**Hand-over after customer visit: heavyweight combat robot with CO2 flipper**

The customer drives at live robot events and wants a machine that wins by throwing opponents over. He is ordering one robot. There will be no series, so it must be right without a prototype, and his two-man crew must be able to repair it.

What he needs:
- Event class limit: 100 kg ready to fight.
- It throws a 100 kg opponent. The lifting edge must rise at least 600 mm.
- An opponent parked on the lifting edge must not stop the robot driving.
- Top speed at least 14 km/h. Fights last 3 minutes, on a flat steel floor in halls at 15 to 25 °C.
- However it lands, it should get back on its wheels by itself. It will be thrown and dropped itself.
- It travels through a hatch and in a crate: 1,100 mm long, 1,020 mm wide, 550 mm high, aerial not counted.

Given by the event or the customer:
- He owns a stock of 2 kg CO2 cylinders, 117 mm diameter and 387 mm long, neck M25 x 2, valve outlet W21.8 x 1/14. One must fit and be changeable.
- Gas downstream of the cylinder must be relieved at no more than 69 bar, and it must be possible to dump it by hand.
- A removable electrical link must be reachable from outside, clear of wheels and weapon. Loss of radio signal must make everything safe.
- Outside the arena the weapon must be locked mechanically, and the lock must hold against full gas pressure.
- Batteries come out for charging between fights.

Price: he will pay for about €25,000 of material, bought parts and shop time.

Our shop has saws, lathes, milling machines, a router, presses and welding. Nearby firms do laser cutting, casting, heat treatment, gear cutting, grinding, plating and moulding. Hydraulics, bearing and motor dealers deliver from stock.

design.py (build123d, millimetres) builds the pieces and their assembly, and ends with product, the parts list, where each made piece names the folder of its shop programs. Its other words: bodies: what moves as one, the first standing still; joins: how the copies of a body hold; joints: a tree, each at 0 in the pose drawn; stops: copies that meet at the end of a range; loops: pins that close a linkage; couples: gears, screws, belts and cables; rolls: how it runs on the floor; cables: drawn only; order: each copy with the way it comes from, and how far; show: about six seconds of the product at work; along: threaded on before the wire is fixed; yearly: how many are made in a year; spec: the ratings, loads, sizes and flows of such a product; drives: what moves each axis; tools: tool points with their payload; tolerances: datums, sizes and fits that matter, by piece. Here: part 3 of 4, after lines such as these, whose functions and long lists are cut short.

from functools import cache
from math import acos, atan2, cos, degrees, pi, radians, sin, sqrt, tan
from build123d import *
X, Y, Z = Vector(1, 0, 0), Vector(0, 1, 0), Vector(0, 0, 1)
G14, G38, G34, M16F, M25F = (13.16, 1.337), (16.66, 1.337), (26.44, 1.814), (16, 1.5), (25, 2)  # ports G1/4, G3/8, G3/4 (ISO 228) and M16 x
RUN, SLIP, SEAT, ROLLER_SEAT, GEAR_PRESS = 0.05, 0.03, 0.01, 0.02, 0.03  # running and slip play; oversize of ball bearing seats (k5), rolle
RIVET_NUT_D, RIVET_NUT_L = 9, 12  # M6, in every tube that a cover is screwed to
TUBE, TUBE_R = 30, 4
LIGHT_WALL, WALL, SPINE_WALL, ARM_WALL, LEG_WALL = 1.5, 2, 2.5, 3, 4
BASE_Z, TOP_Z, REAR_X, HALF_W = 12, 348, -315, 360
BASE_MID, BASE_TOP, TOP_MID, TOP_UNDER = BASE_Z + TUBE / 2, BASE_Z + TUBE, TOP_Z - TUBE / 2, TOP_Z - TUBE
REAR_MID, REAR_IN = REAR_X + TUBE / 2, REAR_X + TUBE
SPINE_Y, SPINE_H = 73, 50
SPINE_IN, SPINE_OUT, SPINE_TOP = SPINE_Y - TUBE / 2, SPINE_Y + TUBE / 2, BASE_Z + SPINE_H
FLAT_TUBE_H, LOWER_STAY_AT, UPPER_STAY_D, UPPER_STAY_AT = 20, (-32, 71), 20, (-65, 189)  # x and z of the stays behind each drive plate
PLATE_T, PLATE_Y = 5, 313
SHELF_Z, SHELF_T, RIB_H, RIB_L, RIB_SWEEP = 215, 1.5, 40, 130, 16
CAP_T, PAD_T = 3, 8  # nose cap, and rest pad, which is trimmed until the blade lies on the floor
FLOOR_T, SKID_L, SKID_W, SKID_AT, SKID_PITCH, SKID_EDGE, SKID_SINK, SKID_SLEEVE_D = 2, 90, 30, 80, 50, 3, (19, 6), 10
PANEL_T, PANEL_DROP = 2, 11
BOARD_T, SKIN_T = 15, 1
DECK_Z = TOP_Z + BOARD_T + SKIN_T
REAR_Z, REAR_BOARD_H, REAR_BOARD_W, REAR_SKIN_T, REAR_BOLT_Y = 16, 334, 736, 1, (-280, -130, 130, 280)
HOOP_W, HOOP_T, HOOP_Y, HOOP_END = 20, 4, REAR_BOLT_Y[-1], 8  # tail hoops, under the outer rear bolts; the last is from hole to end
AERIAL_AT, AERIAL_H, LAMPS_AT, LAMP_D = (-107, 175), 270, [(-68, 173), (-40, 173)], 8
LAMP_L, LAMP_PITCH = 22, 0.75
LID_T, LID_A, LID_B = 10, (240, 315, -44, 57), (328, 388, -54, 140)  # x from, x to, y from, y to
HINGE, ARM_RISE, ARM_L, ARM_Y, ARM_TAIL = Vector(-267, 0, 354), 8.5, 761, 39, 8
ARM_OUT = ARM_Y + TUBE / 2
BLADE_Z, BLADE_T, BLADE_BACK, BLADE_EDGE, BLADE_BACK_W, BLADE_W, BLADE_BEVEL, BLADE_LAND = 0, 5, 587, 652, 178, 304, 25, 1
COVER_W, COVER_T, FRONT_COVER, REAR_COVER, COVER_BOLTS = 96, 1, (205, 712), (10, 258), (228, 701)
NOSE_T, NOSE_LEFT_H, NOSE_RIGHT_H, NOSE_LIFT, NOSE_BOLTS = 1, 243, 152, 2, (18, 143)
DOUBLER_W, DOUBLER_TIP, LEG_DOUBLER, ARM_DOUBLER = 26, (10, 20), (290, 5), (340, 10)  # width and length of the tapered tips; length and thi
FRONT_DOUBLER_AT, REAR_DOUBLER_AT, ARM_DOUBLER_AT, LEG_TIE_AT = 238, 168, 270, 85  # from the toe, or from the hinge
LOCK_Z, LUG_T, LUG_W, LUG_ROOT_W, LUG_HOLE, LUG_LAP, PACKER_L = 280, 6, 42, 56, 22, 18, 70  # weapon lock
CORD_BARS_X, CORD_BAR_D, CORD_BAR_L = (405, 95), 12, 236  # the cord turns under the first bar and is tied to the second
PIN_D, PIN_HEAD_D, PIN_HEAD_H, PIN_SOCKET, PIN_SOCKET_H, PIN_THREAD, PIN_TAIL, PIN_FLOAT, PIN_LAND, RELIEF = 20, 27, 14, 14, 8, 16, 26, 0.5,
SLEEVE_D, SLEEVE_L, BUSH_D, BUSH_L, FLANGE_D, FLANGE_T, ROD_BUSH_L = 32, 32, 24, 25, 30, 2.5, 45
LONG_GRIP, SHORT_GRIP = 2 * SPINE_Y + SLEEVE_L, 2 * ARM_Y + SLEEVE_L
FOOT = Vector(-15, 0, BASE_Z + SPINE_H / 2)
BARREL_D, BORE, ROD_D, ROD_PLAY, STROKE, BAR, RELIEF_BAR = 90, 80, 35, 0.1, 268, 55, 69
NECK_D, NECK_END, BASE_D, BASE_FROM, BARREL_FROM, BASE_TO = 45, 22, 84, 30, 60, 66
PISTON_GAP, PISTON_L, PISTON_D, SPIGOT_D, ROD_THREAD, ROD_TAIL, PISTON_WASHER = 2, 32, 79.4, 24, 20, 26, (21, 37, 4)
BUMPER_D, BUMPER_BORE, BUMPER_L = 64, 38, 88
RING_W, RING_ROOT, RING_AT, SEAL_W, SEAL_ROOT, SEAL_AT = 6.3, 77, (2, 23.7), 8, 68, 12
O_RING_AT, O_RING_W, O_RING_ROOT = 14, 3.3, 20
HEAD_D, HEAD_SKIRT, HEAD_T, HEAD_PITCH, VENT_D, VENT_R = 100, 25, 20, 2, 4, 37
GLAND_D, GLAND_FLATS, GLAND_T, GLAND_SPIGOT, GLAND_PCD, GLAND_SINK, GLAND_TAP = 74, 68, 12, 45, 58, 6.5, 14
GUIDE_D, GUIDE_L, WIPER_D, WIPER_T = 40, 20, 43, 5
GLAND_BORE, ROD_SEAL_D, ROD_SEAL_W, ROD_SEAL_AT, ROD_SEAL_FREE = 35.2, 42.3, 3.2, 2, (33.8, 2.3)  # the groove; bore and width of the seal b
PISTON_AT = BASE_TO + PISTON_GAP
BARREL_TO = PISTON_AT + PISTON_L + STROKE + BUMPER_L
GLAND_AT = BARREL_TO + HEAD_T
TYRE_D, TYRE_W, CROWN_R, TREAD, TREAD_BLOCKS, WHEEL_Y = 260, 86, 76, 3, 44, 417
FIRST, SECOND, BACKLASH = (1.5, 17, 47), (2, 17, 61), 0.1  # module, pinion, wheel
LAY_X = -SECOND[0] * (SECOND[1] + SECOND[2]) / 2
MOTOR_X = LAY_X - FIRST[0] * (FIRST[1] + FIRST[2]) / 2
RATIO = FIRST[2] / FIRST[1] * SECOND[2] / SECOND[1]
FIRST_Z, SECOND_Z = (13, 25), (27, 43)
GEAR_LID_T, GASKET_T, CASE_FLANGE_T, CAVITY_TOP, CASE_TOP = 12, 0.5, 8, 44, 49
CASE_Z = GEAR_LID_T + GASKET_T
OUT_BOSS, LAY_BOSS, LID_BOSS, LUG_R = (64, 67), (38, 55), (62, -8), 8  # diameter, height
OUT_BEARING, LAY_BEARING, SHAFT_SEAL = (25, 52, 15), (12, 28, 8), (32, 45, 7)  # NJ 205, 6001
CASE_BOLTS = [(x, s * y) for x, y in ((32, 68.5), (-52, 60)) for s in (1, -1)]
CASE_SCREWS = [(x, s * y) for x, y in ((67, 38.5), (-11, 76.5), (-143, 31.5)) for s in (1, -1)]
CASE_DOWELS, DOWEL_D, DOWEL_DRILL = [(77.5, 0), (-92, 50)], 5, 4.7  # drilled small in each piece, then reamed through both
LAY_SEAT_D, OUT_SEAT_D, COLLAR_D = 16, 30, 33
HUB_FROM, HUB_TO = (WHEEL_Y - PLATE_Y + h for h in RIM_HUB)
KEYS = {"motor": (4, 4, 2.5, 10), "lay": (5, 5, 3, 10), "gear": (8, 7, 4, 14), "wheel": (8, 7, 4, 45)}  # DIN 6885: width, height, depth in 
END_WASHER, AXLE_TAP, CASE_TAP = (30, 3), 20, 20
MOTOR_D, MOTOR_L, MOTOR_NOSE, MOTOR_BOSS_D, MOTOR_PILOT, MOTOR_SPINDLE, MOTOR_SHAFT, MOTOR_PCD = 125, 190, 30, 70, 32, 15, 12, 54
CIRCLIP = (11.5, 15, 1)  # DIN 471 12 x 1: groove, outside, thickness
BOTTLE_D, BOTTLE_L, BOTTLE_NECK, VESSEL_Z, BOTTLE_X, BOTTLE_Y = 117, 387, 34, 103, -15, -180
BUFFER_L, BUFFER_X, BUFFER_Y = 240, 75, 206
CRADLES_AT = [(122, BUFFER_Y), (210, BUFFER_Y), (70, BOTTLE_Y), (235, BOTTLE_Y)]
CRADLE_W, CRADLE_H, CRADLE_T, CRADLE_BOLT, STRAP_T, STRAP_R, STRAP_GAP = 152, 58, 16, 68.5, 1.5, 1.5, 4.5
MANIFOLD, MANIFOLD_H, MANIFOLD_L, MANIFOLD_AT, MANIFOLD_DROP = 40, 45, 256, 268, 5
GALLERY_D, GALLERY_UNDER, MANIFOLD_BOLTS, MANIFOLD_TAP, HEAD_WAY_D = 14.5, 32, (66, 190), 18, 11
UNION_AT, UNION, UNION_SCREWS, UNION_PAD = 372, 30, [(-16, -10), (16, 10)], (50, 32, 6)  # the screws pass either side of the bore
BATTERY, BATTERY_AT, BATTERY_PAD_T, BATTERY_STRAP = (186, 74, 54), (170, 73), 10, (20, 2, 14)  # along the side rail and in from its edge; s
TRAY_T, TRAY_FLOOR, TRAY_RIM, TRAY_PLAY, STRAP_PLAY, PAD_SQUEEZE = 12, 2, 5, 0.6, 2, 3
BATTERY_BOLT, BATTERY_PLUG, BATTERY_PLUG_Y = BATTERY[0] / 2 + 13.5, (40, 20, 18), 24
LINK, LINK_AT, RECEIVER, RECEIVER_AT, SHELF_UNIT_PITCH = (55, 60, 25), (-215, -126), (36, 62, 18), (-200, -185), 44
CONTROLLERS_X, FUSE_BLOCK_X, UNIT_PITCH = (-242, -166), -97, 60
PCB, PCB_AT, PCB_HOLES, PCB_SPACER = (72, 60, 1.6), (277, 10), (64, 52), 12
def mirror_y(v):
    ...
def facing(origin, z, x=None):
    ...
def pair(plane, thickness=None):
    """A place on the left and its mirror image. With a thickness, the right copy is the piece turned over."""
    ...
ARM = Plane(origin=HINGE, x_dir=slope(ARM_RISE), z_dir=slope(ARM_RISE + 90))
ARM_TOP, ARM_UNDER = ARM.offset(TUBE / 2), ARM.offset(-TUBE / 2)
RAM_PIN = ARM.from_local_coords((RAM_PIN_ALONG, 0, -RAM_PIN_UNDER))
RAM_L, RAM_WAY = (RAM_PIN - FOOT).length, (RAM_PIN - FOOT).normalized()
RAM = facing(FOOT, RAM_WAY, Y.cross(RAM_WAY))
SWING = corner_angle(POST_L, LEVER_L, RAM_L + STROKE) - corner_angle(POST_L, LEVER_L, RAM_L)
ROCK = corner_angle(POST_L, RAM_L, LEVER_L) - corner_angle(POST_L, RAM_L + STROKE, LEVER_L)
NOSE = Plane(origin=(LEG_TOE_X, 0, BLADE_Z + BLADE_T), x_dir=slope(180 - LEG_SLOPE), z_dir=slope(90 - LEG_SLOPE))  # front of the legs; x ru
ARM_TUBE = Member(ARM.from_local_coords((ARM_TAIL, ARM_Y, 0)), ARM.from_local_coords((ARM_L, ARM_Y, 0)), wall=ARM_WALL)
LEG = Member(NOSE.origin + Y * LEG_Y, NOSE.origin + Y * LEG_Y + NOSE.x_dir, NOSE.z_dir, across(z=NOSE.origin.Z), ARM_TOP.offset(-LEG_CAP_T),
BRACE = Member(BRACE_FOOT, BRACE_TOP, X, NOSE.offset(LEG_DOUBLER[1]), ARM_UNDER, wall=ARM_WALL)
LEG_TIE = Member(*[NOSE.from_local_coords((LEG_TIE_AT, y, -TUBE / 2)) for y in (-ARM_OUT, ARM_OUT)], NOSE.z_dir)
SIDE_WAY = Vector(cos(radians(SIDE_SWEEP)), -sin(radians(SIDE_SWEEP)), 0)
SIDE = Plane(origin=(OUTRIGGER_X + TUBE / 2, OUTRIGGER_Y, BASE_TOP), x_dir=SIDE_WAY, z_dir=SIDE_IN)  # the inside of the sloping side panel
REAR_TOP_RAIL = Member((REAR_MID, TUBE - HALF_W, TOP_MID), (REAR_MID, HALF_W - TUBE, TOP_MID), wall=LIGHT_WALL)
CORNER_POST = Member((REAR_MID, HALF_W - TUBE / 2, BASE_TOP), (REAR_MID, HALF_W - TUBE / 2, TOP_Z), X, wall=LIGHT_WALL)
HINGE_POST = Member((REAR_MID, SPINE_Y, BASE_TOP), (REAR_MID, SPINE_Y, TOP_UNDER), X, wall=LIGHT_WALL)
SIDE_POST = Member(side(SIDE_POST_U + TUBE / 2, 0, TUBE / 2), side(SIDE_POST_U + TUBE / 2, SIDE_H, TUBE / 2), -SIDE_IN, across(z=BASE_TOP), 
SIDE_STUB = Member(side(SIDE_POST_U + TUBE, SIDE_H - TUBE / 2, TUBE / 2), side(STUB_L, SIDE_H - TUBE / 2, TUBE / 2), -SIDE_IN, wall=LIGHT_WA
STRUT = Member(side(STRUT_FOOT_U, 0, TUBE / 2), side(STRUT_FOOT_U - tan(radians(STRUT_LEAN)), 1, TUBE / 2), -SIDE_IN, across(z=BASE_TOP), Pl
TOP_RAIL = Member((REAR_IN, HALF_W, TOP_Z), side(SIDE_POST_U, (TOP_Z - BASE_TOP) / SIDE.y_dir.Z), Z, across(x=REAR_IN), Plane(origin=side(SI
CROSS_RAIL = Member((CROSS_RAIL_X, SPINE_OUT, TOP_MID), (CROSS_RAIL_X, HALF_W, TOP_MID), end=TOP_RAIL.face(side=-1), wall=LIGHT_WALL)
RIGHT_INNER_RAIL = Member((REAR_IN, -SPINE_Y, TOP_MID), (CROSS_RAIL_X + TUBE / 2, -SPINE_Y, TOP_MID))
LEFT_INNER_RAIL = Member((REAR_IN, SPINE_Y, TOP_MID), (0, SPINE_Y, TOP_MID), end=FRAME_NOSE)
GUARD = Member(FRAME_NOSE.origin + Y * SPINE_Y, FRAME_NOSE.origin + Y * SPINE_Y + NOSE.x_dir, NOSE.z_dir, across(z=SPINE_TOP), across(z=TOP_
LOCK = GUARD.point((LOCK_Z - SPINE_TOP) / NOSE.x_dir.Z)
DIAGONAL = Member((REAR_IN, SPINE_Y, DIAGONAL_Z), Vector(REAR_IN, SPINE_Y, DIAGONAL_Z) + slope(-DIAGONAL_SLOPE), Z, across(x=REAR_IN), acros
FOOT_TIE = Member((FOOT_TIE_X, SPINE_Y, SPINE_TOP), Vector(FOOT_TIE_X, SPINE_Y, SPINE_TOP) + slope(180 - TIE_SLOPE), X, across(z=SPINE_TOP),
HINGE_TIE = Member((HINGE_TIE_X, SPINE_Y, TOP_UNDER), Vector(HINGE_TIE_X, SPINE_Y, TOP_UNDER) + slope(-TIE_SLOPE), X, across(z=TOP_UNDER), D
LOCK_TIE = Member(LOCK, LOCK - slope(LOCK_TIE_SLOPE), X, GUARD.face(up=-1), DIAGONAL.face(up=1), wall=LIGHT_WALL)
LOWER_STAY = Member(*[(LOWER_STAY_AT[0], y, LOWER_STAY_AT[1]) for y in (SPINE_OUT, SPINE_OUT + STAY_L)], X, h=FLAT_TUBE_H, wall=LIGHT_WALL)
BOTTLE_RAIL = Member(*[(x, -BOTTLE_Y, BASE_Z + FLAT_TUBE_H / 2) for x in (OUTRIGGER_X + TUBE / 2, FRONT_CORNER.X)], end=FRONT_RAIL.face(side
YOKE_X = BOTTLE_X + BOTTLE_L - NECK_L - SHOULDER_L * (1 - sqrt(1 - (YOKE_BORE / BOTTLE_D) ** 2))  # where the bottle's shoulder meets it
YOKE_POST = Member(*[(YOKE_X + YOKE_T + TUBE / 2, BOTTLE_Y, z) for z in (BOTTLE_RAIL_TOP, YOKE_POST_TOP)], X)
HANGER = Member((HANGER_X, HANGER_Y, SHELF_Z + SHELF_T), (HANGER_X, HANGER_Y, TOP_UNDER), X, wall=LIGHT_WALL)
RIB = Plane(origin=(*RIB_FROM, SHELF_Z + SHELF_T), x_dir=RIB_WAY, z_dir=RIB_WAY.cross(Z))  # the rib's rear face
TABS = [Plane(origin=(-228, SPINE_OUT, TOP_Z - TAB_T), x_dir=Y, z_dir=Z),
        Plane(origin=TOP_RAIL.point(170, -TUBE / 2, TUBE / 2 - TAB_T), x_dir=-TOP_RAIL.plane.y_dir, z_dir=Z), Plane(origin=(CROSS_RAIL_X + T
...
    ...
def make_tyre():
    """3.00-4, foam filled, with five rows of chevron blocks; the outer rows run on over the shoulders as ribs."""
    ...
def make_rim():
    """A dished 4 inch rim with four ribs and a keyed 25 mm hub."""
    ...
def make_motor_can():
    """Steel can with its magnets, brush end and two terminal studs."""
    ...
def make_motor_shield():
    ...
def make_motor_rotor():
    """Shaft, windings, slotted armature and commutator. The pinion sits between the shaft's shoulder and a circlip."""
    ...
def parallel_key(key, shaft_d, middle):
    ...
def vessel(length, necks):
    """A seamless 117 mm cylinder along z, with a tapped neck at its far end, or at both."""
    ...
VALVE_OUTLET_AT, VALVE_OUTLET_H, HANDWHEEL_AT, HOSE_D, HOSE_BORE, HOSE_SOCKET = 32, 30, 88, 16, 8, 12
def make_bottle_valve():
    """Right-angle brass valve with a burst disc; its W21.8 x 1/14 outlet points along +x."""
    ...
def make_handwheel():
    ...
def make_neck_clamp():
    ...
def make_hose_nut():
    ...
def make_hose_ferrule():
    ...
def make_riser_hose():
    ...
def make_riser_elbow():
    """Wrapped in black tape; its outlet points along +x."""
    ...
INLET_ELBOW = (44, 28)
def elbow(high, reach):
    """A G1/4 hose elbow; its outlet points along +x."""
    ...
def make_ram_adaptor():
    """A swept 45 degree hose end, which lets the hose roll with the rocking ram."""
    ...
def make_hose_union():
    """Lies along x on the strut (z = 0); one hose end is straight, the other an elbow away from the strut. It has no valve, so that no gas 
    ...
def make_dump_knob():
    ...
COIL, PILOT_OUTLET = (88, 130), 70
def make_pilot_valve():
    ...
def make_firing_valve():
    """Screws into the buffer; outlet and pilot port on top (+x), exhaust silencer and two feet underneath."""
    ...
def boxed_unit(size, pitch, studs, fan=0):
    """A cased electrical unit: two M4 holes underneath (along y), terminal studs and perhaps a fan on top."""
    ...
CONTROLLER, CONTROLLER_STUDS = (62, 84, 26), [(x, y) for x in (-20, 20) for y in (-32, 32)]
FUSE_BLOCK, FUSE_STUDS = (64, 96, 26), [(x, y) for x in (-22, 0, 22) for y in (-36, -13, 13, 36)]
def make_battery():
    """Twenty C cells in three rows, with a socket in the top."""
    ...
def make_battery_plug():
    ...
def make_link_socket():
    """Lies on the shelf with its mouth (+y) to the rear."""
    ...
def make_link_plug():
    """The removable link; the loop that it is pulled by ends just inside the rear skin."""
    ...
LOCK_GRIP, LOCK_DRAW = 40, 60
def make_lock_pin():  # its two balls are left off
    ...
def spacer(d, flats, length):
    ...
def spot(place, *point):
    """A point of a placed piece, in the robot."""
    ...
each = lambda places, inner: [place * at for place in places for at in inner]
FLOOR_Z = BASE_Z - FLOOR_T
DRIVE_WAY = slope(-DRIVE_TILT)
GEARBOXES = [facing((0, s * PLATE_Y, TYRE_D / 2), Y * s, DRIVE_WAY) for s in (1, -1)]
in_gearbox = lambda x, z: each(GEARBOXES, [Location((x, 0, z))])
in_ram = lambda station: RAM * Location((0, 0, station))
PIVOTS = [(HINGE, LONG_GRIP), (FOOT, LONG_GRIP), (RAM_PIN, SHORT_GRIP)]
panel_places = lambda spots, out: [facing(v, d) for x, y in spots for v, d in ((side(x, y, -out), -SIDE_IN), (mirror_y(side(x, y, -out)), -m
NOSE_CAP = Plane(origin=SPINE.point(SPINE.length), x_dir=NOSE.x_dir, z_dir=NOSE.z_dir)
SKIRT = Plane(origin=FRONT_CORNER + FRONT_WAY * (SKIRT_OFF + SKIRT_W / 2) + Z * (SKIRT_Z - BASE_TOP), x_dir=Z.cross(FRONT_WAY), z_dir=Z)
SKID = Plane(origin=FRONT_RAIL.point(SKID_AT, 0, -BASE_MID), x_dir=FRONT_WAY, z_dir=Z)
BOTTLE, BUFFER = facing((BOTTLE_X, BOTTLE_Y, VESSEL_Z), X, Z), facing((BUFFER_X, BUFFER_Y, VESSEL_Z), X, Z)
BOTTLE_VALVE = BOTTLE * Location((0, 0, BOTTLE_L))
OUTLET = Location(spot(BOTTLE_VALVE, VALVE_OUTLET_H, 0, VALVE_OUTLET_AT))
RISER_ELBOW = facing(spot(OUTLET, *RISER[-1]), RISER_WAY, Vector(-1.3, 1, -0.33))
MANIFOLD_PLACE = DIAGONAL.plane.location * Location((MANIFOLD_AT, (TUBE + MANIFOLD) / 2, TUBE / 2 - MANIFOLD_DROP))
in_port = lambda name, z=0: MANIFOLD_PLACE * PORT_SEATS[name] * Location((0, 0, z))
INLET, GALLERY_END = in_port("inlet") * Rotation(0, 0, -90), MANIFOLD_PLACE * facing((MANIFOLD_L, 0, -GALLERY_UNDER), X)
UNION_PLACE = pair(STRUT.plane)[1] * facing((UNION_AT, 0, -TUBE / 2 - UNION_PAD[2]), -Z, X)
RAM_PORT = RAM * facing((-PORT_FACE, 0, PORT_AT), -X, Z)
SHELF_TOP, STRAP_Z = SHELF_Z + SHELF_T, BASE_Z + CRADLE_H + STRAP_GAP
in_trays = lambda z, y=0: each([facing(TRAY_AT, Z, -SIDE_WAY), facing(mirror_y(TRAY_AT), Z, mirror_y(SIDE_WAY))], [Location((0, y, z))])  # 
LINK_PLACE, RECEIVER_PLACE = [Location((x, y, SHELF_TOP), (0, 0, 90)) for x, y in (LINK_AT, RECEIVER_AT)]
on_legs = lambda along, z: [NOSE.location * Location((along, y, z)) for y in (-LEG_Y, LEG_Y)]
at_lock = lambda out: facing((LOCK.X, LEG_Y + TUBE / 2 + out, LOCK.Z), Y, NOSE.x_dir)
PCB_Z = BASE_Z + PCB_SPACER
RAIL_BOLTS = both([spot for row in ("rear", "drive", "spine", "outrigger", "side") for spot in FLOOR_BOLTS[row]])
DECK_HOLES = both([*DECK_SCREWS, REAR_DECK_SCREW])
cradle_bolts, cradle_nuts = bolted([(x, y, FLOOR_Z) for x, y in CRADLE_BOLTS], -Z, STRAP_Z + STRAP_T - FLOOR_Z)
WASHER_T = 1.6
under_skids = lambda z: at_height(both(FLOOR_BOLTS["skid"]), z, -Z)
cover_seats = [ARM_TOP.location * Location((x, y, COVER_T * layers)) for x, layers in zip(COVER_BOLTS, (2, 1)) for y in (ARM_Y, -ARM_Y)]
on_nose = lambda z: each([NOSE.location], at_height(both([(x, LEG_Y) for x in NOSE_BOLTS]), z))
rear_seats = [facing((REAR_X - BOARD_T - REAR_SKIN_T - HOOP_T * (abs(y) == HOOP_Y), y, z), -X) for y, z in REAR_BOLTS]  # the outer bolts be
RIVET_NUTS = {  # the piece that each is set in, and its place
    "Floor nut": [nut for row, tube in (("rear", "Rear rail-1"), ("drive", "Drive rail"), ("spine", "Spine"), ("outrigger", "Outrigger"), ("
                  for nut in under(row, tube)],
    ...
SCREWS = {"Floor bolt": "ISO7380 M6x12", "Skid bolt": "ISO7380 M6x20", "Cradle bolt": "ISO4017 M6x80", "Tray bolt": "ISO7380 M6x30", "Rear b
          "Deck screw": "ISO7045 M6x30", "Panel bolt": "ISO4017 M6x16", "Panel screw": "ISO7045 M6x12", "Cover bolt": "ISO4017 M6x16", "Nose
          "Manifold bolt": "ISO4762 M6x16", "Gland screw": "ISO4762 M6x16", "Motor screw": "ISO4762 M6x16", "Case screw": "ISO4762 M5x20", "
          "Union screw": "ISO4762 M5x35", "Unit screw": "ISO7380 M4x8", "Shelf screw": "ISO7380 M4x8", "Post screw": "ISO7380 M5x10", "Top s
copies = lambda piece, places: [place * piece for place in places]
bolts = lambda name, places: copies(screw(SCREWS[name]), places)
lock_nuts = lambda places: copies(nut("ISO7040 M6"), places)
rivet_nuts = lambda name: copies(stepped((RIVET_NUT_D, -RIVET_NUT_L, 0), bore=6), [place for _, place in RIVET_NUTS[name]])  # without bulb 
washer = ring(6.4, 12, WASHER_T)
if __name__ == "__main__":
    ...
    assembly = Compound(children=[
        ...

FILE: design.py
        *copies(make_corner_post(), CORNER_POST.places()),  # Corner post
        *copies(make_hinge_post(), HINGE_POST.places()),  # Hinge post
        REAR_TOP_RAIL.plane.location * make_rear_top_rail(),  # Rear top rail-1
        *copies(make_diagonal(), DIAGONAL.places()),  # Diagonal
        *copies(make_foot_tie(), FOOT_TIE.places()),  # Foot tie
        *copies(make_hinge_tie(), HINGE_TIE.places()),  # Hinge tie
        LOCK_TIE.plane.location * make_lock_tie(),  # Lock tie-1
        GUARD.plane.location * make_guard(),  # Guard-1
        LEFT_INNER_RAIL.plane.location * make_left_inner_rail(),  # Left inner rail-1
        RIGHT_INNER_RAIL.plane.location * make_right_inner_rail(),  # Right inner rail-1
        *copies(make_side_post(), SIDE_POST.places()),  # Side post
        *copies(make_side_stub(), SIDE_STUB.places()),  # Side stub
        STRUT.plane.location * make_left_strut(),  # Left strut-1
        pair(STRUT.plane)[1] * make_right_strut(),  # Right strut-1
        UNION_PLACE * Location((0, 0, -UNION_PAD[2])) * make_union_pad(),  # Union pad-1
        *copies(make_top_rail(), TOP_RAIL.places()),  # Top rail
        *copies(make_cross_rail(), CROSS_RAIL.places()),  # Cross rail
        HANGER.plane.location * make_hanger(),  # Hanger-1
        *copies(make_drive_plate(), [facing((0, y, 0), -Y, X) for y in (PLATE_Y, PLATE_T - PLATE_Y)]),  # Drive plate
        *copies(make_lower_stay(), LOWER_STAY.places()),  # Lower stay
        *copies(make_upper_stay(), [facing((UPPER_STAY_AT[0], s * SPINE_OUT, UPPER_STAY_AT[1]), Y * s) for s in (1, -1)]),  # Upper stay
        BOTTLE_RAIL.places()[1] * make_bottle_rail(),  # Bottle rail-1
        YOKE_POST.plane.location * make_yoke_post(),  # Yoke post-1
        facing((YOKE_X, BOTTLE_Y, VESSEL_Z), X, Y) * make_neck_yoke(),  # Neck yoke-1
        facing((LOWER_STAY_AT[0] + FLAT_TUBE_H / 2, BOTTLE_Y, LOWER_STAY_AT[1]), X, Y) * make_heel_pad(),  # Heel pad-1
        Location((0, 0, SHELF_Z)) * make_shelf(),  # Shelf-1
        RIB.location * make_shelf_rib(),  # Shelf rib-1
        *copies(make_deck_tab(), [place for tab in TABS for place in pair(tab)]),  # Deck tab
        *copies(make_nose_cap(), pair(NOSE_CAP)),  # Nose cap
        *copies(make_rest_pad(), pair(NOSE_CAP.offset(CAP_T))),  # Rest pad
        *copies(make_cord_bar(), [facing((x, 0, FOOT.Z), Y) for x in CORD_BARS_X]),  # Cord bar
        *copies(make_skirt(), pair(SKIRT)),  # Skirt
        facing((REAR_MID, 0, BASE_Z), -Z, Y) * make_tail_skid(),  # Tail skid-1
        *copies(make_sleeve(), [facing(at + Y * (s * (grip - SLEEVE_L) / 2), Y) for at, grip in PIVOTS for s in (1, -1)] + [facing(LOCK, Y)]),  # Sleeve

        Location((0, 0, FLOOR_Z)) * make_floor(),  # Floor-1
        *copies(make_skid(), pair(SKID)),  # Skid
        *copies(make_side_panel(), pair(SIDE.offset(-PANEL_T), PANEL_T)),  # Side panel
        Location((0, 0, TOP_Z)) * make_left_deck_board(),  # Left deck board-1

        Location((0, 0, TOP_Z)) * make_right_deck_board(),  # Right deck board-1
        Location((0, 0, TOP_Z + BOARD_T)) * make_left_deck_skin(),  # Left deck skin-1
        Location((0, 0, TOP_Z + BOARD_T)) * make_right_deck_skin(),  # Right deck skin-1
        facing((REAR_X - BOARD_T, 0, 0), X, Y) * make_rear_board(),  # Rear board-1
        facing((REAR_X - BOARD_T - REAR_SKIN_T, 0, 0), X, Y) * make_rear_skin(),  # Rear skin-1
        *copies(make_tail_hoop(), [facing((REAR_X - BOARD_T - REAR_SKIN_T, y, (BASE_MID + TOP_MID) / 2), -X, Z) for y in (HOOP_Y, -HOOP_Y)]),  # Tail hoop
        *rivet_nuts("Floor nut"),  # Floor nut
        *bolts("Floor bolt", at_height(RAIL_BOLTS, FLOOR_Z, -Z)),  # Floor bolt
        *copies(ring(6.4, SKID_SLEEVE_D, FLOOR_Z - SKID_SINK[1]), under_skids(FLOOR_Z)),  # Skid sleeve
        *copies(ring(6.4, 18, WASHER_T), under_skids(SKID_SINK[1])),  # Skid washer
        *bolts("Skid bolt", under_skids(SKID_SINK[1] - WASHER_T)),  # Skid bolt
        *rivet_nuts("Rear nut"),  # Rear nut
        *bolts("Rear bolt", rear_seats),  # Rear bolt
        *rivet_nuts("Deck nut"),  # Deck nut
        *bolts("Deck screw", at_height(DECK_HOLES, DECK_Z)),  # Deck screw
        *copies(washer, panel_places(PANEL_BOLTS, PANEL_T)),  # Panel washer
        *bolts("Panel bolt", panel_places(PANEL_BOLTS, PANEL_T + WASHER_T)),  # Panel bolt
        *bolts("Panel screw", panel_places([PANEL_SCREW], PANEL_T)),  # Panel screw
        *rivet_nuts("Panel nut"),  # Panel nut

        *copies(make_arm_tube(), ARM_TUBE.places()),  # Arm tube
        *copies(make_hub(), [facing(HINGE, Y), facing(FOOT, Y)]),  # Hub
        *copies(make_leg(), LEG.places()),  # Leg
        *copies(make_leg_doubler(), on_legs(FRONT_DOUBLER_AT, 0) + on_legs(REAR_DOUBLER_AT, -TUBE - LEG_DOUBLER[1])),  # Leg doubler
        *copies(make_arm_doubler(), [ARM_UNDER.location * Location((ARM_DOUBLER_AT, y, -ARM_DOUBLER[1])) for y in (ARM_Y, -ARM_Y)]),  # Arm doubler
        LEG_TIE.plane.location * make_leg_tie(),  # Leg tie-1
        at_lock(0) * make_lock_packer(),  # Lock packer-1
        at_lock(LUG_T) * make_lock_lug(),  # Lock lug-1
        at_lock(2 * LUG_T) * make_lock_pin(),  # Lock pin-1
        *copies(make_leg_cap(), pair(Plane(origin=LEG.point(LEG.length), x_dir=ARM.x_dir, z_dir=ARM.z_dir))),  # Leg cap
        BRACE.plane.location * make_left_brace(),  # Left brace-1
        pair(BRACE.plane)[1] * make_right_brace(),  # Right brace-1
        Location((BLADE_BACK, 0, BLADE_Z)) * make_blade(),  # Blade-1
        ARM_TOP.location * make_front_cover(),  # Front cover-1
        ARM_TOP.offset(COVER_T).location * make_rear_cover(),  # Rear cover-1
        NOSE.location * make_nose_face(),  # Nose face-1
        *rivet_nuts("Cover nut"),  # Cover nut
        *rivet_nuts("Nose nut"),  # Nose nut
        *copies(washer, cover_seats),  # Cover washer
        *bolts("Cover bolt", each(cover_seats, [Location((0, 0, WASHER_T))])),  # Cover bolt
        *bolts("Nose bolt", on_nose(NOSE_T)),  # Nose bolt
        *copies(make_hub_bush(), [facing(at + Y * (s * ARM_OUT), Y * s) for at in (HINGE, FOOT) for s in (1, -1)]),  # Hub bush
        *copies(make_long_pin(), [facing(at - Y * (LONG_GRIP / 2), -Y) for at in (HINGE, FOOT)]),  # Long pin
        facing(RAM_PIN - Y * (SHORT_GRIP / 2), -Y) * make_short_pin(),  # Short pin-1
        *copies(ring(17, 30, 3), [facing(at + Y * (grip / 2 + PIN_FLOAT), Y) for at, grip in PIVOTS]),  # Pin washer
        *copies(nut("ISO7040 M16"), [facing(at + Y * (grip / 2 + PIN_FLOAT + 3), Y) for at, grip in PIVOTS]),  # Pin nut

        RAM * make_ram_base(),  # Ram base-1
        in_ram(BARREL_FROM) * make_barrel(),  # Barrel-1
        in_ram(BARREL_TO) * make_ram_head(),  # Ram head-1
        in_ram(GLAND_AT) * make_gland(),  # Gland-1
        in_ram(BARREL_TO) * make_guide_bush(),  # Guide bush-1
        in_ram(GLAND_AT + ROD_SEAL_AT + (ROD_SEAL_W - ROD_SEAL_FREE[1]) / 2) * ring(ROD_SEAL_FREE[0], ROD_SEAL_D, ROD_SEAL_FREE[1]),  # Rod seal-1
        in_ram(GLAND_AT + GLAND_T - WIPER_T) * ring(ROD_D - ROD_PLAY, WIPER_D, WIPER_T),  # Wiper-1
        *bolts("Gland screw", each([RAM], at_height(GLAND_SCREWS, GLAND_AT + GLAND_T - GLAND_SINK))),  # Gland screw
        in_ram(BARREL_TO - BUMPER_L) * make_bumper(),  # Bumper-1
        in_ram(PISTON_AT) * make_piston(),  # Piston-1
        in_ram(PISTON_AT + SEAL_AT + 0.5) * ring(SEAL_ROOT, BORE, SEAL_W - 1),  # Piston seal-1
        *copies(ring(RING_ROOT, BORE - RUN, RING_W - 0.2), [in_ram(PISTON_AT + z + 0.1) for z in RING_AT]),  # Guide ring
        in_ram(PISTON_AT + PISTON_L) * make_rod(),  # Rod-1
        in_ram(PISTON_AT + PISTON_L - O_RING_AT) * Torus(11.25, 1.25),  # Rod O-ring-1
        in_ram(PISTON_AT - PISTON_WASHER[2]) * ring(*PISTON_WASHER),  # Piston washer-1
        in_ram(PISTON_AT - PISTON_WASHER[2]) * Rotation(180, 0, 0) * nut("ISO4032 M20"),  # Piston nut-1
        facing(RAM_PIN, Y) * make_rod_bush(),  # Rod bush-1

        *copies(make_gear_lid(), GEARBOXES),  # Gear lid
        *copies(make_gasket(), in_gearbox(0, GEAR_LID_T)),  # Gasket
        *copies(make_gear_case(), GEARBOXES),  # Gear case
        *copies(stepped((DOWEL_D, 0, 16)), each(GEARBOXES, at_height(CASE_DOWELS, CASE_Z - 9))),  # Dowel
        *bolts("Case screw", each(GEARBOXES, at_height(CASE_SCREWS, CASE_Z + CASE_FLANGE_T))),  # Case screw
        *bolts("Gearbox bolt", each(GEARBOXES, at_height(CASE_BOLTS, -PLATE_T, -Z))),  # Gearbox bolt
        *copies(make_motor_shield(), in_gearbox(MOTOR_X, 0)),  # Motor shield
        *copies(make_motor_can(), in_gearbox(MOTOR_X, 0)),  # Motor can
        *copies(make_motor_rotor(), in_gearbox(MOTOR_X, 0)),  # Motor rotor
        *bolts("Motor screw", each(GEARBOXES, at_height(MOTOR_SCREWS, GEAR_LID_T - GLAND_SINK))),  # Motor screw
        *copies(parallel_key("motor", MOTOR_SHAFT, FIRST_MID), in_gearbox(MOTOR_X, 0)),  # Motor key
        *copies(make_motor_pinion(), in_gearbox(MOTOR_X, FIRST_Z[0])),  # Motor pinion
        *copies(ring(*CIRCLIP), in_gearbox(MOTOR_X, FIRST_Z[1])),  # Circlip
        *copies(make_layshaft(), in_gearbox(LAY_X, 0)),  # Layshaft
        *copies(parallel_key("lay", LAY_SEAT_D, FIRST_MID), in_gearbox(LAY_X, 0)),  # Lay key
        *copies(make_lay_gear(), in_gearbox(LAY_X, FIRST_Z[0])),  # Lay gear
        *copies(ring(LAY_BEARING[0], 17.1, LAY_BEARING[2]), LAY_SEATS := in_gearbox(LAY_X, GEAR_LID_T - LAY_BEARING[2]) + in_gearbox(LAY_X, CAVITY_TOP)),  # Lay inner ring
        *copies(ring(17.3, *LAY_BEARING[1:]), LAY_SEATS),  # Lay outer ring
        *copies(make_axle(), GEARBOXES),  # Axle
        *copies(parallel_key("gear", OUT_SEAT_D, SECOND_MID), GEARBOXES),  # Gear key
        *copies(make_output_gear(), in_gearbox(0, SECOND_Z[0])),  # Output gear
        *copies(ring(OUT_BEARING[0], 33.6, OUT_BEARING[2]), AXLE_SEATS := in_gearbox(0, GEAR_LID_T - OUT_BEARING[2]) + in_gearbox(0, CAVITY_TOP)),  # Axle inner ring
        *copies(ring(33.8, *OUT_BEARING[1:]), AXLE_SEATS),  # Axle outer ring
        *copies(make_wheel_spacer(), in_gearbox(0, CAVITY_TOP + OUT_BEARING[2])),  # Wheel spacer
        *copies(ring(*SHAFT_SEAL), in_gearbox(0, OUT_BOSS[1] - SHAFT_SEAL[2])),  # Shaft seal
        *copies(parallel_key("wheel", OUT_BEARING[0], HUB_MID), GEARBOXES),  # Wheel key
        *copies(make_rim(), in_gearbox(0, WHEEL_Y - PLATE_Y)),  # Rim
        *copies(make_tyre(), in_gearbox(0, WHEEL_Y - PLATE_Y)),  # Tyre
        *copies(make_end_washer(), in_gearbox(0, HUB_TO)),  # End washer
        *bolts("Wheel screw", in_gearbox(0, HUB_TO + END_WASHER[1])),  # Wheel screw

        *copies(make_cradle(), [facing((x, y, BASE_Z), X, Y) for x, y in CRADLES_AT]),  # Cradle
        *copies(make_vessel_strap(), [facing((x, y, STRAP_Z), Z, Y) for x, y in CRADLES_AT]),  # Vessel strap
        *bolts("Cradle bolt", cradle_bolts),  # Cradle bolt
        *copies(nut("ISO4035 M6"), at_height(CRADLE_BOLTS, BASE_Z + CRADLE_H) + at_height(TRAY_BOLTS, BASE_Z + TRAY_T)),  # Stud nut
        *lock_nuts(cradle_nuts),  # Cradle nut
        BOTTLE * vessel(BOTTLE_L, 1),  # Bottle-1
        BOTTLE_VALVE * make_bottle_valve(),  # Bottle valve-1
        BOTTLE_VALVE * Location((0, 0, HANDWHEEL_AT)) * make_handwheel(),  # Handwheel-1
        BOTTLE_VALVE * Location((0, 0, -20)) * make_neck_clamp(),  # Neck clamp-1
        OUTLET * make_hose_nut(),  # Hose nut-1
        OUTLET * make_hose_ferrule(),  # Hose ferrule-1
        OUTLET * make_riser_hose(),  # Riser hose-1
        RISER_ELBOW * make_riser_elbow(),  # Riser elbow-1
        UNION_PLACE * make_hose_union(),  # Hose union-1
        *bolts("Union screw", each([UNION_PLACE], at_height(UNION_SCREWS, UNION))),  # Union screw
        MANIFOLD_PLACE * make_manifold(),  # Manifold-1
        *bolts("Manifold bolt", [facing(DIAGONAL.point(MANIFOLD_AT + x, TUBE / 2 - WALL), -Y) for x in MANIFOLD_BOLTS]),  # Manifold bolt
        MANIFOLD_PLACE * facing((0, 0, -GALLERY_UNDER), -X) * stepped((M16F[0], -11, 0), (-22, 0, 6)),  # Gallery plug-1
        GALLERY_END * stepped((M16F[0], -11, 0), (-22, 0, 8), (16, 8, 30)),  # Gallery adaptor-1
        in_port("dump") * stepped((G14[0], -11, 0), (-22, 0, 26), (16, 26, 32), (-19, 32, 44), (12, 44, 58), (8, 58, 66)),  # Dump valve-1
        in_port("dump", 58) * make_dump_knob(),  # Dump knob-1
        in_port("relief") * stepped((G14[0], -11, 0), (-22, 0, 22), (18, 22, 60), (-22, 60, 92), (18, 92, 122)),  # Relief valve-1
        in_port("pilot") * make_pilot_valve(),  # Pilot valve-1
        in_port("pilot", COIL[0]) * ring(14, 38, COIL[1] - COIL[0], 2),  # Pilot coil-1
        INLET * elbow(*INLET_ELBOW),  # Inlet elbow-1
        BUFFER * vessel(BUFFER_L, 2),  # Buffer-1
        BUFFER * Location((0, 0, BUFFER_L)) * stepped((G34[0], -14, 0), (-32, 0, 8), (16, 8, 28)),  # Buffer adaptor-1
        BUFFER * make_firing_valve(),  # Firing valve-1
        RAM_PORT * make_ram_adaptor(),  # Ram adaptor-1

        *copies(make_battery_tray(), in_trays(0)),  # Battery tray
        *copies(make_battery(), in_trays(TRAY_FLOOR)),  # Battery
        *copies(make_battery_plug(), in_trays(BATTERY_TOP, BATTERY_PLUG_Y)),  # Battery plug
        *copies(make_battery_pad(), in_trays(BATTERY_TOP - PAD_SQUEEZE)),  # Battery pad
        *copies(make_battery_strap(), in_trays(BATTERY_EAR_Z)),  # Battery strap
        *bolts("Tray bolt", at_height(TRAY_BOLTS, FLOOR_Z, -Z)),  # Tray bolt
        *lock_nuts(at_height(TRAY_BOLTS, BASE_Z + BATTERY_EAR_Z + BATTERY_STRAP[1])),  # Battery nut
        *copies(boxed_unit(CONTROLLER, UNIT_PITCH, CONTROLLER_STUDS, 40), [Location((x, 0, BASE_Z)) for x in CONTROLLERS_X]),  # Speed controller
        Location((FUSE_BLOCK_X, 0, BASE_Z)) * boxed_unit(FUSE_BLOCK, UNIT_PITCH, FUSE_STUDS),  # Fuse block-1
        *bolts("Unit screw", at_height(UNIT_SCREWS, FLOOR_Z, -Z)),  # Unit screw
        LINK_PLACE * make_link_socket(),  # Link socket-1
        LINK_PLACE * make_link_plug(),  # Link plug-1
        RECEIVER_PLACE * boxed_unit(RECEIVER, SHELF_UNIT_PITCH, []),  # Receiver-1
        *bolts("Shelf screw", at_height(SHELF_UNIT_SCREWS, SHELF_Z, -Z)),  # Shelf screw
        *copies(spacer(3, 5.5, PCB_SPACER), at_height(PCB_SCREWS, BASE_Z)),  # Board spacer
        *bolts("Spacer screw", at_height(PCB_SCREWS, FLOOR_Z, -Z)),  # Spacer screw
        Location((*PCB_AT, PCB_Z)) * make_weapon_board(),  # Weapon board-1
        *bolts("Board screw", at_height(PCB_SCREWS, PCB_Z + PCB[2])),  # Board screw
        *copies(spacer(5, 8, SPINE_H), at_height(POSTS, BASE_Z)),  # Post
        *bolts("Post screw", at_height(POSTS, FLOOR_Z, -Z)),  # Post screw
        Location((0, 0, SPINE_TOP)) * make_board_lid(),  # Board lid-1
        Location((0, 0, SPINE_TOP)) * make_front_lid(),  # Front lid-1
        *bolts("Top screw", at_height(POSTS, SPINE_TOP + LID_T)),  # Top screw
        Location((*AERIAL_AT, DECK_Z)) * stepped((6, -24, 0), (13, 0, 68)),  # Aerial foot-1
        Location((*AERIAL_AT, DECK_Z)) * stepped((11, 68, AERIAL_H)),  # Aerial tube-1
        facing((*AERIAL_AT, TOP_Z), -Z) * nut("ISO4035 M6"),  # Aerial nut-1
        *copies(stepped((LAMP_D, -LAMP_L, 0), (13, 0, 3), (6, 3, 6)), at_height(LAMPS_AT, DECK_Z)),  # Lamp
        *copies(spacer(LAMP_D, 12, 3), at_height(LAMPS_AT, TOP_Z, -Z)),  # Lamp nut
    ])

# ================================================================ product
MILD_STEEL, FRAME_STEEL, ALLOY, SHEET_ALLOY, GEAR_STEEL, PIN_STEEL = "mild steel S235", "structural steel S355", "aluminium 6061-T6", "aluminium 5052-H32", "case-hardening steel 16MnCr5", "alloy steel 42CrMo4"
BLACK_STEEL, BRIGHT_STEEL = "#46474a steel", "#77736e steel"
MADE = [
    (FRAME_STEEL, BLACK_STEEL, ["Rear rail", "Rear top rail", "Corner post", "Outrigger", "Drive rail", "Side rail", "Front rail", "Side post", "Side stub",
                                "Left strut", "Right strut", "Top rail", "Cross rail", "Left inner rail", "Right inner rail", "Cord bar", "Tail skid", "Tail hoop", "Spine", "Cross tie", "Hinge post", "Diagonal",
                                "Foot tie", "Hinge tie", "Lock tie", "Lower stay", "Upper stay", "Bottle rail", "Yoke post", "Neck yoke", "Lock packer", "Lock lug"]),
    (FRAME_STEEL, BRIGHT_STEEL, ["Arm tube", "Leg", "Left brace", "Right brace", "Leg doubler", "Arm doubler", "Leg tie", "Leg cap", "Sleeve", "Hub", "Ram base", "Barrel"]),
    (FRAME_STEEL, "#6e4e3a steel", ["Drive plate"]), (FRAME_STEEL, "#7f97a8 paint", ["Guard"]), (FRAME_STEEL, "#7a3a38 paint", ["Hanger"]),
    (MILD_STEEL, BLACK_STEEL, ["Deck tab", "Nose cap", "Union pad"]), (MILD_STEEL, BRIGHT_STEEL, ["Shelf", "Shelf rib", "End washer"]),
    ("wear steel 450 HB", "#1c4f86 paint", ["Blade"]), ("stainless steel 304", "stainless steel", ["Skirt", "Vessel strap"]),
    (SHEET_ALLOY, "aluminium", ["Side panel", "Battery strap"]), (SHEET_ALLOY, "#6c6c6a aluminium", ["Floor", "Rear skin"]),
    ("titanium grade 2", "#8c8472 titanium", ["Left deck skin", "Right deck skin", "Front cover", "Rear cover", "Nose face"]),
    ("MDF", "MDF", ["Left deck board", "Right deck board", "Rear board"]), ("phenolic laminate", "#7f97a8 plastic", ["Board lid", "Front lid"]),
    ("HDPE", "black plastic", ["Skid", "Cradle", "Battery tray"]), ("rubber NBR", "black rubber", ["Rest pad", "Heel pad"]), ("TPU", "#d9b23a plastic", ["Bumper"]),
    ("foam", "black rubber", ["Battery pad"]), ("card", "card", ["Gasket"]),
    ("phosphor bronze", "bronze", ["Hub bush", "Rod bush", "Guide bush"]), (PIN_STEEL, "steel", ["Long pin", "Short pin", "Axle", "Wheel spacer"]), (PIN_STEEL, "chrome", ["Rod"]),
    (GEAR_STEEL, "steel", ["Motor pinion", "Lay gear", "Layshaft", "Output gear"]), ("aluminium 7075-T6", "aluminium", ["Ram head", "Gland", "Piston"]),
    (ALLOY, "#8d9294 aluminium", ["Gear case", "Gear lid", "Manifold"]), ("FR4", "green plastic", ["Weapon board"])]


def thread(size, a, b, male=True):
    """A thread between two points; a bare number stands for that height on the z axis."""
    d, pitch = size
    return {"male": male, "d": d, "pitch": pitch, "from": [0, 0, a] if isinstance(a, (int, float)) else list(a), "to": [0, 0, b] if isinstance(b, (int, float)) else list(b)}


def bought(name, finish, material, grams, *threads):
    return {"bought": name, "finish": finish, "material": material, "grams": grams, **({"threads": list(threads)} if threads else {})}


holes = lambda size, spots, z0, z1: [thread(size, (x, y, z0), (x, y, z1), False) for x, y in spots]
feet = lambda pitch: holes((4, 0.7), [(0, pitch / 2), (0, -pitch / 2)], 0, 10)
W218, STUB = (21.8, 1.814), thread(G14, 0, -11)
MOTOR, WHEEL, COCK = "brushed permanent-magnet motor 24 V 750 W 3200 rpm", "wheel 3.00-4, foam-filled tyre on keyed rim", "right-angle CO2 cylinder valve with burst disc and anti-siphon tube, 200 bar"
HOSE, DUMP, PILOT = "thermoplastic hose assembly DN8 SAE 100R18 210 bar, W21.8 nut and elbow", "multi-turn dump valve G1/4 200 bar", "3/2 solenoid pilot valve G1/4 100 bar 24 V 12 W"
ROLLER_BEARING, PACK = "cylindrical roller bearing NJ 205, 25x52x15", "NiCd pack 24 V 3.6 Ah 80 A, with 100 A fuse and latching two-pole plug"
pieces = {name: {"folder": name.lower().replace(" ", "_"), "material": material, "finish": finish} for material, finish, names in MADE for name in names}
pieces |= {name: {"bought": size} for name, size in SCREWS.items()} | {name: {"bought": "ISO7040 M6"} for name in ("Cradle nut", "Battery nut")}
pieces |= {name: bought("rivet nut M6, thin head", "zinc steel", "cold-heading steel C10C", 4, thread((6, 1), -2, -RIVET_NUT_L, False)) for name in RIVET_NUTS}
pieces |= {name: {"bought": size} for name, size in {
    "Panel washer": "ISO7089 M6", "Cover washer": "ISO7089 M6", "Pin washer": "ISO7089 M16", "Pin nut": "ISO7040 M16", "Piston nut": "ISO4032 M20", "Aerial nut": "ISO4035 M6", "Stud nut": "ISO4035 M6", "Rod O-ring": "ORING 20x2.5",
    "Dowel": "ISO2338 5x16", "Lay inner ring": "BEARING 6001", "Lay outer ring": "BEARING 6001"}.items()}
pieces |= {f"{key.title()} key": bought(f"parallel key DIN 6885 A {w}x{h}x{length}", "steel", "steel C45", round(w * h * length * 0.007, 1)) for key, (w, h, _, length) in KEYS.items()}
pieces |= {
    "Axle inner ring": bought(ROLLER_BEARING, "steel", "bearing steel 100Cr6", 35),
    "Axle outer ring": bought(ROLLER_BEARING, "steel", "bearing steel 100Cr6", 105),
    "Piston washer": bought("hardened washer 21x37x4 (EN 14399-6)", "steel", "steel C45", 22),
    "Lock pin": bought("ball-lock pin 20x40 with button handle", "stainless steel", "stainless steel 420", 190),
    "Skid sleeve": bought("spacer sleeve 6.4x10x4", "zinc steel", "mild steel S235", 1.5),
    "Skid washer": bought("wide washer 6.4x18x1.6 (ISO 7093)", "zinc steel", "mild steel S235", 2.8),
    "Circlip": bought("circlip DIN 471 12x1", "blackened steel", "spring steel", 0.5) | {"flexible": True},  # drawn as a closed ring
    "Wiper": bought("metal-cased rod wiper 35x43x5 NBR", "black rubber", "rubber NBR", 3),
    "Rod seal": bought("rod seal for a 35 rod, PTFE ring on an NBR O-ring, 400 bar", "#5a2a20 plastic", "rubber NBR", 3),
    "Piston seal": bought("piston lip seal 80x68x7 polyurethane", "#d9b23a plastic", "TPU", 12),
    "Guide ring": bought("split guide band 80x77x6.1 PTFE-bronze", "#5a2a20 plastic", "PTFE", 7) | {"flexible": True},
    "Shaft seal": bought("radial shaft seal 32x45x7 NBR", "black rubber", "rubber NBR", 10),
    "Motor shield": bought(MOTOR, "#66747c paint", "aluminium A380", 500, *holes((6, 1), [(x - MOTOR_X, y) for x, y in MOTOR_SCREWS], 0, -16)),
    "Motor can": bought(MOTOR, "black paint", "mild steel S235", 1900),
    "Motor rotor": bought(MOTOR, "copper", "steel C45", 1700),
    "Rim": bought(WHEEL, "#26282b plastic", "PA6-GF30", 420),
    "Tyre": bought(WHEEL, "#9a988c rubber", "rubber NR", 1500),
    "Bottle": bought("CO2 cylinder 2 kg, 200 bar, full", "#9aa0a4 paint", ALLOY, 4900, thread(M25F, BOTTLE_L, BOTTLE_L - 20, False)),
    "Bottle valve": bought(COCK, "brass", "brass CW617N", 420, thread(M25F, 0, -18), thread(W218, (VALVE_OUTLET_H, 0, VALVE_OUTLET_AT), (VALVE_OUTLET_H - 14, 0, VALVE_OUTLET_AT))),
    "Handwheel": bought(COCK, "#7d838c paint", "aluminium A380", 50),
    "Neck clamp": bought("worm-drive hose clip 25-40", "stainless steel", "stainless steel 304", 20),
    "Hose nut": bought(HOSE, "brass", "brass CW617N", 60, thread(W218, 0, -14, False)),
    "Hose ferrule": bought(HOSE, "zinc steel", "mild steel S235", 13),
    "Riser hose": bought(HOSE, "black rubber", "rubber NBR", 60),
    "Riser elbow": bought(HOSE, "black plastic", "mild steel S235", 80),
    "Hose union": bought("hose union block DN8 400 bar with hose ends", "zinc steel", "mild steel S235", 380),
    "Gallery plug": bought("blanking plug M16x1.5 with bonded seal", "zinc steel", "mild steel S235", 35, thread(M16F, 0, -11)),
    "Gallery adaptor": bought("hose end M16x1.5 DN6", "zinc steel", "mild steel S235", 55, thread(M16F, 0, -11)),
    "Dump valve": bought(DUMP, "stainless steel", "stainless steel 316", 110, STUB),
    "Dump knob": bought(DUMP, "#b3202f plastic", "PA6", 15),
    "Relief valve": bought(f"relief valve G1/4 set to {RELIEF_BAR} bar", "#a39a5e paint", "mild steel S235", 160, STUB),
    "Pilot valve": bought(PILOT, "brass", "brass CW617N", 190, STUB),
    "Pilot coil": bought(PILOT, "black plastic", "copper", 150),
    "Inlet elbow": bought("hose elbow G1/4 DN6", "#a39a5e paint", "mild steel S235", 90, STUB),
    "Buffer": bought("buffer vessel 1.5 litre 150 bar, two G3/4 necks", "#8a8f92 paint", ALLOY, 1700, thread(G34, 0, 20, False), thread(G34, BUFFER_L, BUFFER_L - 20, False)),
    "Buffer adaptor": bought("hose end G3/4 DN6", "zinc steel", "mild steel S235", 90, thread(G34, 0, -14)),
    "Firing valve": bought("pilot-operated 3/2 poppet valve G3/4 100 bar", "#7a4a32 paint", ALLOY, 900, thread(G34, 0, 16)),
    "Ram adaptor": bought("swept 45 degree hose end G3/8 DN10, 8 mm bore", "zinc steel", "mild steel S235", 90, thread(G38, 0, -12)),
    "Battery": bought(PACK, "black plastic", "PVC", 1850),
    "Battery plug": bought(PACK, "#b3202f plastic", "PC V0", 30),

    "Speed controller": bought("reversing speed controller 24 V 80 A with fan and failsafe", "#30333a plastic", "ABS", 220, *feet(UNIT_PITCH)),
    "Fuse block": bought("two-pole bus block with 150 A slow drive fuse and separate 3 A auxiliary fuse", "black plastic", "PBT-GF30 V0", 240, *feet(UNIT_PITCH)),
    "Link socket": bought("removable power link 175 A", "#b3202f plastic", "PC V0", 70, *feet(SHELF_UNIT_PITCH)),
    "Link plug": bought("removable power link 175 A", "#b3202f plastic", "PC V0", 50),
    "Receiver": bought("radio receiver 40 MHz PCM 5 V, 6 channels with failsafe", "black plastic", "ABS", 45, *feet(SHELF_UNIT_PITCH)),
    "Board spacer": bought("hexagon spacer M3x12", "brass", "brass C360", 2, thread((3, 0.5), 0, PCB_SPACER, False)),
    "Post": bought("hexagon spacer M5x50", "aluminium", ALLOY, 5, thread((5, 0.8), 0, SPINE_H, False)),
    "Aerial foot": bought("sleeved whip aerial 40 MHz, insulated foot", "black rubber", "brass C360", 25, thread((6, 1), 0, -24)),
    "Aerial tube": bought("sleeved whip aerial 40 MHz, insulated foot", "#3f9fd0 plastic", "PA6", 15),
    "Lamp": bought("panel LED 2 V 10 mA in M8 holder", "black plastic", "PA6", 3, thread((LAMP_D, LAMP_PITCH), 0, -LAMP_L)),
    "Lamp nut": bought("panel nut M8x0.75", "brass", "brass C360", 2, thread((LAMP_D, LAMP_PITCH), 0, 3, False))}
for name, threads in {
        **{pin: [thread((PIN_THREAD, 2), -grip - PIN_FLOAT - PIN_LAND - RELIEF, -grip - PIN_TAIL)] for pin, grip in (("Long pin", LONG_GRIP), ("Short pin", SHORT_GRIP))},
        "Barrel": [thread((BARREL_D, HEAD_PITCH), BARREL_TO - BARREL_FROM - HEAD_SKIRT - 2, BARREL_TO - BARREL_FROM)], "Ram head": [thread((BARREL_D, HEAD_PITCH), -HEAD_SKIRT, -RELIEF, False)]}.items():
    pieces[name]["threads"] = threads

names = lambda piece, *numbers: [f"{piece}-{n}" for n in numbers]
upto = lambda piece, count: names(piece, *range(1, count + 1))
some = lambda number, *kinds: [f"{kind}-{number}" for kind in kinds]
share = lambda piece, count, k: names(piece, *range((k - 1) * count + 1, k * count + 1))  # side k's copies, count of them a side
SIDES = {1: ("Left", "left", Y), 2: ("Right", "right", -Y)}

bodies = {
    "frame": ["Rear rail-1"],
    "arm": [*(c for kind in ("Arm tube", "Leg", "Leg cap", "Arm doubler") for c in upto(kind, 2)), *upto("Leg doubler", 4),
            *some(1, "Hub", "Left brace", "Right brace", "Leg tie", "Lock packer", "Lock lug", "Blade", "Front cover", "Rear cover", "Nose face", "Short pin"),
            *upto("Cover washer", 4), *upto("Cover bolt", 4), *upto("Cover nut", 4), *upto("Nose bolt", 4), *upto("Nose nut", 4), *upto("Hub bush", 2), *names("Sleeve", 5, 6), "Pin washer-3", "Pin nut-3"],
    "barrel": [*some(1, "Ram base", "Barrel", "Ram head", "Gland", "Guide bush", "Rod seal", "Wiper", "Bumper", "Ram adaptor"), "Hub-2", *names("Hub bush", 3, 4), *upto("Gland screw", 6)],
    "rod": [*some(1, "Rod", "Piston", "Piston seal", "Rod O-ring", "Piston washer", "Piston nut", "Rod bush"), *upto("Guide ring", 2)],
    "lock": ["Lock pin-1"]}
joints = [  # the handwheel, the dump knob and the link are worked by hand, but drawn fixed
    {"name": "ram rock", "type": "hinge", "on": "frame", "moves": "barrel", "at": FOOT, "axis": -Y, "range": [0, ROCK]},
    {"name": "ram", "type": "slide", "on": "barrel", "moves": "rod", "at": spot(RAM, 0, 0, GLAND_AT), "axis": RAM_WAY, "range": [0, STROKE]},
    {"name": "flipper", "type": "hinge", "on": "frame", "moves": "arm", "at": HINGE, "axis": -Y, "range": [0, SWING]},
    {"name": "lock", "type": "slide", "on": "frame", "moves": "lock", "at": LOCK, "axis": Y, "range": [0, LOCK_DRAW], "loose": True}]  # drawn out from the left, last of all, in the arena
RAM_FORCE, LIFT = round(BAR / 10 * pi * BORE ** 2 / 4, -2), 8300  # LIFT: what the blade gives to the end of its stroke
STALL, SNATCH = 15200, 70000  # at the relief pressure: on a blade that is held down, and on the rod when a shot misses
# The thrust is the ram's at stall. Its 8 mm feed meters the shot: a stroke averages 1.5 m/s as it throws 100 kg with 3 kJ, 2.5 m/s as it rights the robot, and 4.3 m/s empty.
drives, couples = [{"joint": "ram", "by": ["Barrel-1", "Piston-1"], "rated": RAM_FORCE, "peak": RAM_FORCE, "speed": 2500}], []
joins = [[*some(1, a, b), "weld"] for a, others in (  # MIG, with 309 wire at the skirts
    ("Ram base", ["Barrel"]), ("Guard", ["Spine", "Left inner rail"]), ("Lock tie", ["Guard", "Diagonal"]), ("Union pad", ["Right strut"]), ("Tail skid", ["Rear rail"]), ("Lock packer", ["Leg", "Lock lug"]),
    ("Shelf", ["Hanger", "Shelf rib"]), ("Bottle rail", ["Yoke post", "Neck yoke"]), ("Yoke post", ["Neck yoke"])) for b in others]
joins += [[f"{a}-1", f"{b}-2", "weld"] for a, others in (("Shelf", ["Diagonal", "Drive plate", "Hinge post"]), ("Hanger", ["Top rail"]), ("Bottle rail", ["Outrigger", "Front rail"])) for b in others]
joins += [["Sleeve-7", "Guard-1", "weld"], ["Heel pad-1", "Lower stay-2", "glue"]]
joins += [["Ram base-1", "Hub-2", "weld"], ["Guide bush-1", "Gland-1", "press"], ["Wiper-1", "Gland-1", "press"], ["Rod bush-1", "Rod-1", "press"], ["Bumper-1", "Ram head-1", "glue"],
          *[[*some(1, end, "Riser hose"), "crimp"] for end in ("Hose nut", "Hose ferrule", "Riser elbow")],
          ["Neck clamp-1", "Bottle-1", "clamp"], ["Dump knob-1", "Dump valve-1", "press"]]  # the knob comes pressed on its spindle, whose knurl is left off
joins += [[f"{name}-{n}", host, "crimp"] for name, nuts in RIVET_NUTS.items() for n, (host, _) in enumerate(nuts, 1)]
for k, (Hand, hand, out) in SIDES.items():
    inner, strut, brace = f"{Hand} inner rail-1", f"{Hand} strut-1", f"{Hand} brace-1"
    copy = lambda name: name if name[-1].isdigit() else f"{name}-{k}"
    joins += [[copy(a), copy(b), "weld"] for a, others in (
        ("Rear rail-1", ["Spine", "Drive rail", "Corner post", "Hinge post"]), ("Rear top rail-1", ["Corner post", "Hinge post", inner]),
        ("Spine", ["Hinge post", *upto("Cross tie", 2), "Outrigger", "Front rail", "Diagonal", "Foot tie", "Nose cap", *upto("Cord bar", 2), f"Sleeve-{k + 2}"]),
        ("Diagonal", ["Hinge post", "Foot tie", "Hinge tie", "Upper stay"]), ("Lower stay", ["Spine", "Foot tie"]),
        ("Outrigger", ["Drive rail", "Side rail"]), ("Side rail", ["Front rail", "Side post", strut]), ("Skirt", ["Front rail"]), ("Side stub", ["Side post", strut]),
        ("Top rail", ["Corner post", "Side post", "Cross rail", f"Deck tab-{k + 2}"]), (inner, ["Cross rail", "Hinge tie", "Sleeve", "Deck tab"]), ("Cross rail", [f"Deck tab-{k + 4}"]),
        ("Drive plate", ["Drive rail", "Lower stay", "Upper stay"]), ("Arm tube", ["Hub-1", "Leg", "Arm doubler", brace, f"Sleeve-{k + 4}"]),
        ("Leg", ["Leg cap", "Leg tie-1", "Blade-1", *names("Leg doubler", k, k + 2)]), ("Leg doubler", [brace])) for b in others]
    joins += [[copy(a), copy(b), "press"] for a, b in (
        ("Hub bush", "Hub-1"), (f"Hub bush-{k + 2}", "Hub-2"), ("Lay gear", "Layshaft"), ("Output gear", "Axle"), ("Shaft seal", "Gear case"),
        *[(f"{shaft} inner ring-{n}", seat) for shaft, seat in (("Lay", "Layshaft"), ("Axle", "Axle")) for n in (k, k + 2)],
        *[(dowel, "Gear lid") for dowel in share("Dowel", 2, k)])]
    joins += [[*some(k, "Rest pad", "Nose cap"), "glue"], [*some(k, "Battery pad", "Battery strap"), "glue"]]
    bodies |= {f"{hand} wheel": [*some(k, "Axle", "Gear key", "Output gear", "Wheel spacer", "Wheel key", "Rim", "Tyre", "End washer", "Wheel screw"), *names("Axle inner ring", k, k + 2)],
               f"{hand} layshaft": [*some(k, "Layshaft", "Lay key", "Lay gear"), *names("Lay inner ring", k, k + 2)], f"{hand} rotor": some(k, "Motor rotor", "Motor key", "Motor pinion", "Circlip")}
    joints += [{"name": f"{hand} {part}", "type": "hinge", "on": "frame", "moves": f"{hand} {part}", "at": spot(GEARBOXES[k - 1], x, 0, SECOND_MID), "axis": Y} for part, x in (("wheel", 0), ("layshaft", LAY_X), ("rotor", MOTOR_X))]
    couples += [{"follows": f"{hand} layshaft", "drive": f"{hand} wheel", "ratio": -SECOND[2] / SECOND[1], "between": some(k, "Layshaft", "Output gear")},
                {"follows": f"{hand} rotor", "drive": f"{hand} layshaft", "ratio": -FIRST[2] / FIRST[1], "between": some(k, "Motor pinion", "Lay gear")}]
    drives.append({"joint": f"{hand} wheel", "by": some(k, "Motor can", "Motor rotor"), "rated": 21, "peak": 45, "speed": round(3200 * 6 / RATIO)})  # 2.2 N m rated, 4.8 N m at the 80 A limit


def put(copies, way=None, travel=60):
    return {"put": [copies] if isinstance(copies, str) else copies, **({"from": way, "travel": travel} if way else {})}


def led(copies, *moves):
    return {"put": [copies] if isinstance(copies, str) else copies, "path": list(moves)}


def singly(copies, way, travel):
    return [put(copy, way, travel) for copy in copies]


def group(name, *steps):
    return {"group": name, "steps": list(steps)}


def gearbox_steps(k, out):
    """The bearings are pressed onto the shafts by their inner rings; lid and case then slide over them."""
    rings = lambda shaft, n: [f"{shaft} inner ring-{n}", f"{shaft} outer ring-{n}"]
    bolts_ahead = share("Gearbox bolt", 4, k)
    bolt_behind = bolts_ahead.pop(k + 1)  # the one behind the lower stay comes up through the floor's hand hole
    return [
        group(f"motor {k}", put(some(k, "Motor shield", "Motor can", "Motor rotor"))),
        group(f"layshaft {k}", put(f"Layshaft-{k}"), put(f"Lay key-{k}", DRIVE_WAY, 30), put(f"Lay gear-{k}", -out, 40), put(rings("Lay", k), -out, 30), put(rings("Lay", k + 2), out, 30)),
        group(f"axle {k}", put(f"Axle-{k}"), put(f"Gear key-{k}", DRIVE_WAY, 30), put(f"Output gear-{k}", out, 120), put(rings("Axle", k), -out, 30), put(rings("Axle", k + 2), out, 100)),
        group(f"drive {k}", put(f"Gear lid-{k}"), put(share("Dowel", 2, k), out, 30), put(f"@motor {k}", -out),
              put(share("Motor screw", 4, k), out), put(f"Motor key-{k}", DRIVE_WAY, 20), put(f"Motor pinion-{k}", out, 30), {"put": [f"Circlip-{k}"], "in_place": "opened"},
              put(f"@layshaft {k}", out), put(f"@axle {k}", out, 80),
              put(f"Gasket-{k}", out, 130), put(f"Gear case-{k}", out, 130), put(share("Case screw", 6, k), out, 80), put(f"Wheel spacer-{k}", out, 90), put(f"Shaft seal-{k}", out, 90), put(f"Wheel key-{k}", DRIVE_WAY, 100)),
        led(f"@drive {k}", out * 10, X * -25, out * 260), led(bolts_ahead, -out * 160, X * 130, Z * 330), led(bolt_behind, -out * 70, Z * -35, X * -80, Z * -70),
        put(some(k, "Rim", "Tyre"), out, 110), put(f"End washer-{k}", out, 30), put(f"Wheel screw-{k}", out, 40)]


def pin_steps(k, pin, travel, *away):
    return [put(pin, -Y, travel), led(f"Pin washer-{k}", Y * 35, *away), led(f"Pin nut-{k}", Y * 35, *away)]


def from_middle(copy, at, first, lift, *clear):
    """Comes down beside the centre line, crosses the left bay behind the strut, and slides to its place."""
    x, y = at
    moves = [Z * first, X * (190 - x), Z * lift, *clear, Y * (-30 - y - sum(move.Y for move in clear)), Z * 260]
    return led(copy, *[move for move in moves if move.length])


def from_front(copy, at, first, lift):
    """Comes in over the right skirt, between the ram and the strut."""
    x, y = at
    return led(copy, Z * first, X * (150 - x), Z * lift, Y * (-132 - y), X * 480)


def vessel_steps(k, way_in, *vessel):
    """Cradles and their studs, then the vessel; its straps and lock nuts go on and come off from above."""
    cradles, studs = range(2 * k - 2, 2 * k), range(4 * k - 4, 4 * k)
    strap_clear = [55, -Y * 70 + Z * 30] if k == 1 else [75]
    return [*[way_in(f"Cradle-{n + 1}", CRADLES_AT[n], 35, 95) for n in cradles], put(share("Cradle bolt", 4, k), -Z, 90),
            *[way_in(f"Stud nut-{n + 1}", CRADLE_BOLTS[n], 22, 85) for n in studs], *vessel,
            *[way_in(f"Vessel strap-{n + 1}", CRADLES_AT[n], 17, *strap_clear) for n in cradles], *[way_in(f"Cradle nut-{n + 1}", CRADLE_BOLTS[n], 18, 85) for n in studs]]


def battery_steps(k):
    """With the side panel off, the pack slides in over the side rail."""
    out = Z.cross(SIDE_WAY) if k == 1 else mirror_y(Z.cross(SIDE_WAY))
    return [led(some(k, "Battery", "Battery plug"), Z * 10, Z * 8 + out * 5, Z * 12, out * 160), group(f"strap {k}", put(f"Battery strap-{k}"), put(f"Battery pad-{k}", -Z, 70)),
            led(f"@strap {k}", Z * 17, out * 160), led(share("Battery nut", 2, k), Z * 16, out * 160)]


tops = lambda *kinds: [put(kind if kind[-1].isdigit() else upto(kind, 2), Z, 380) for kind in kinds]
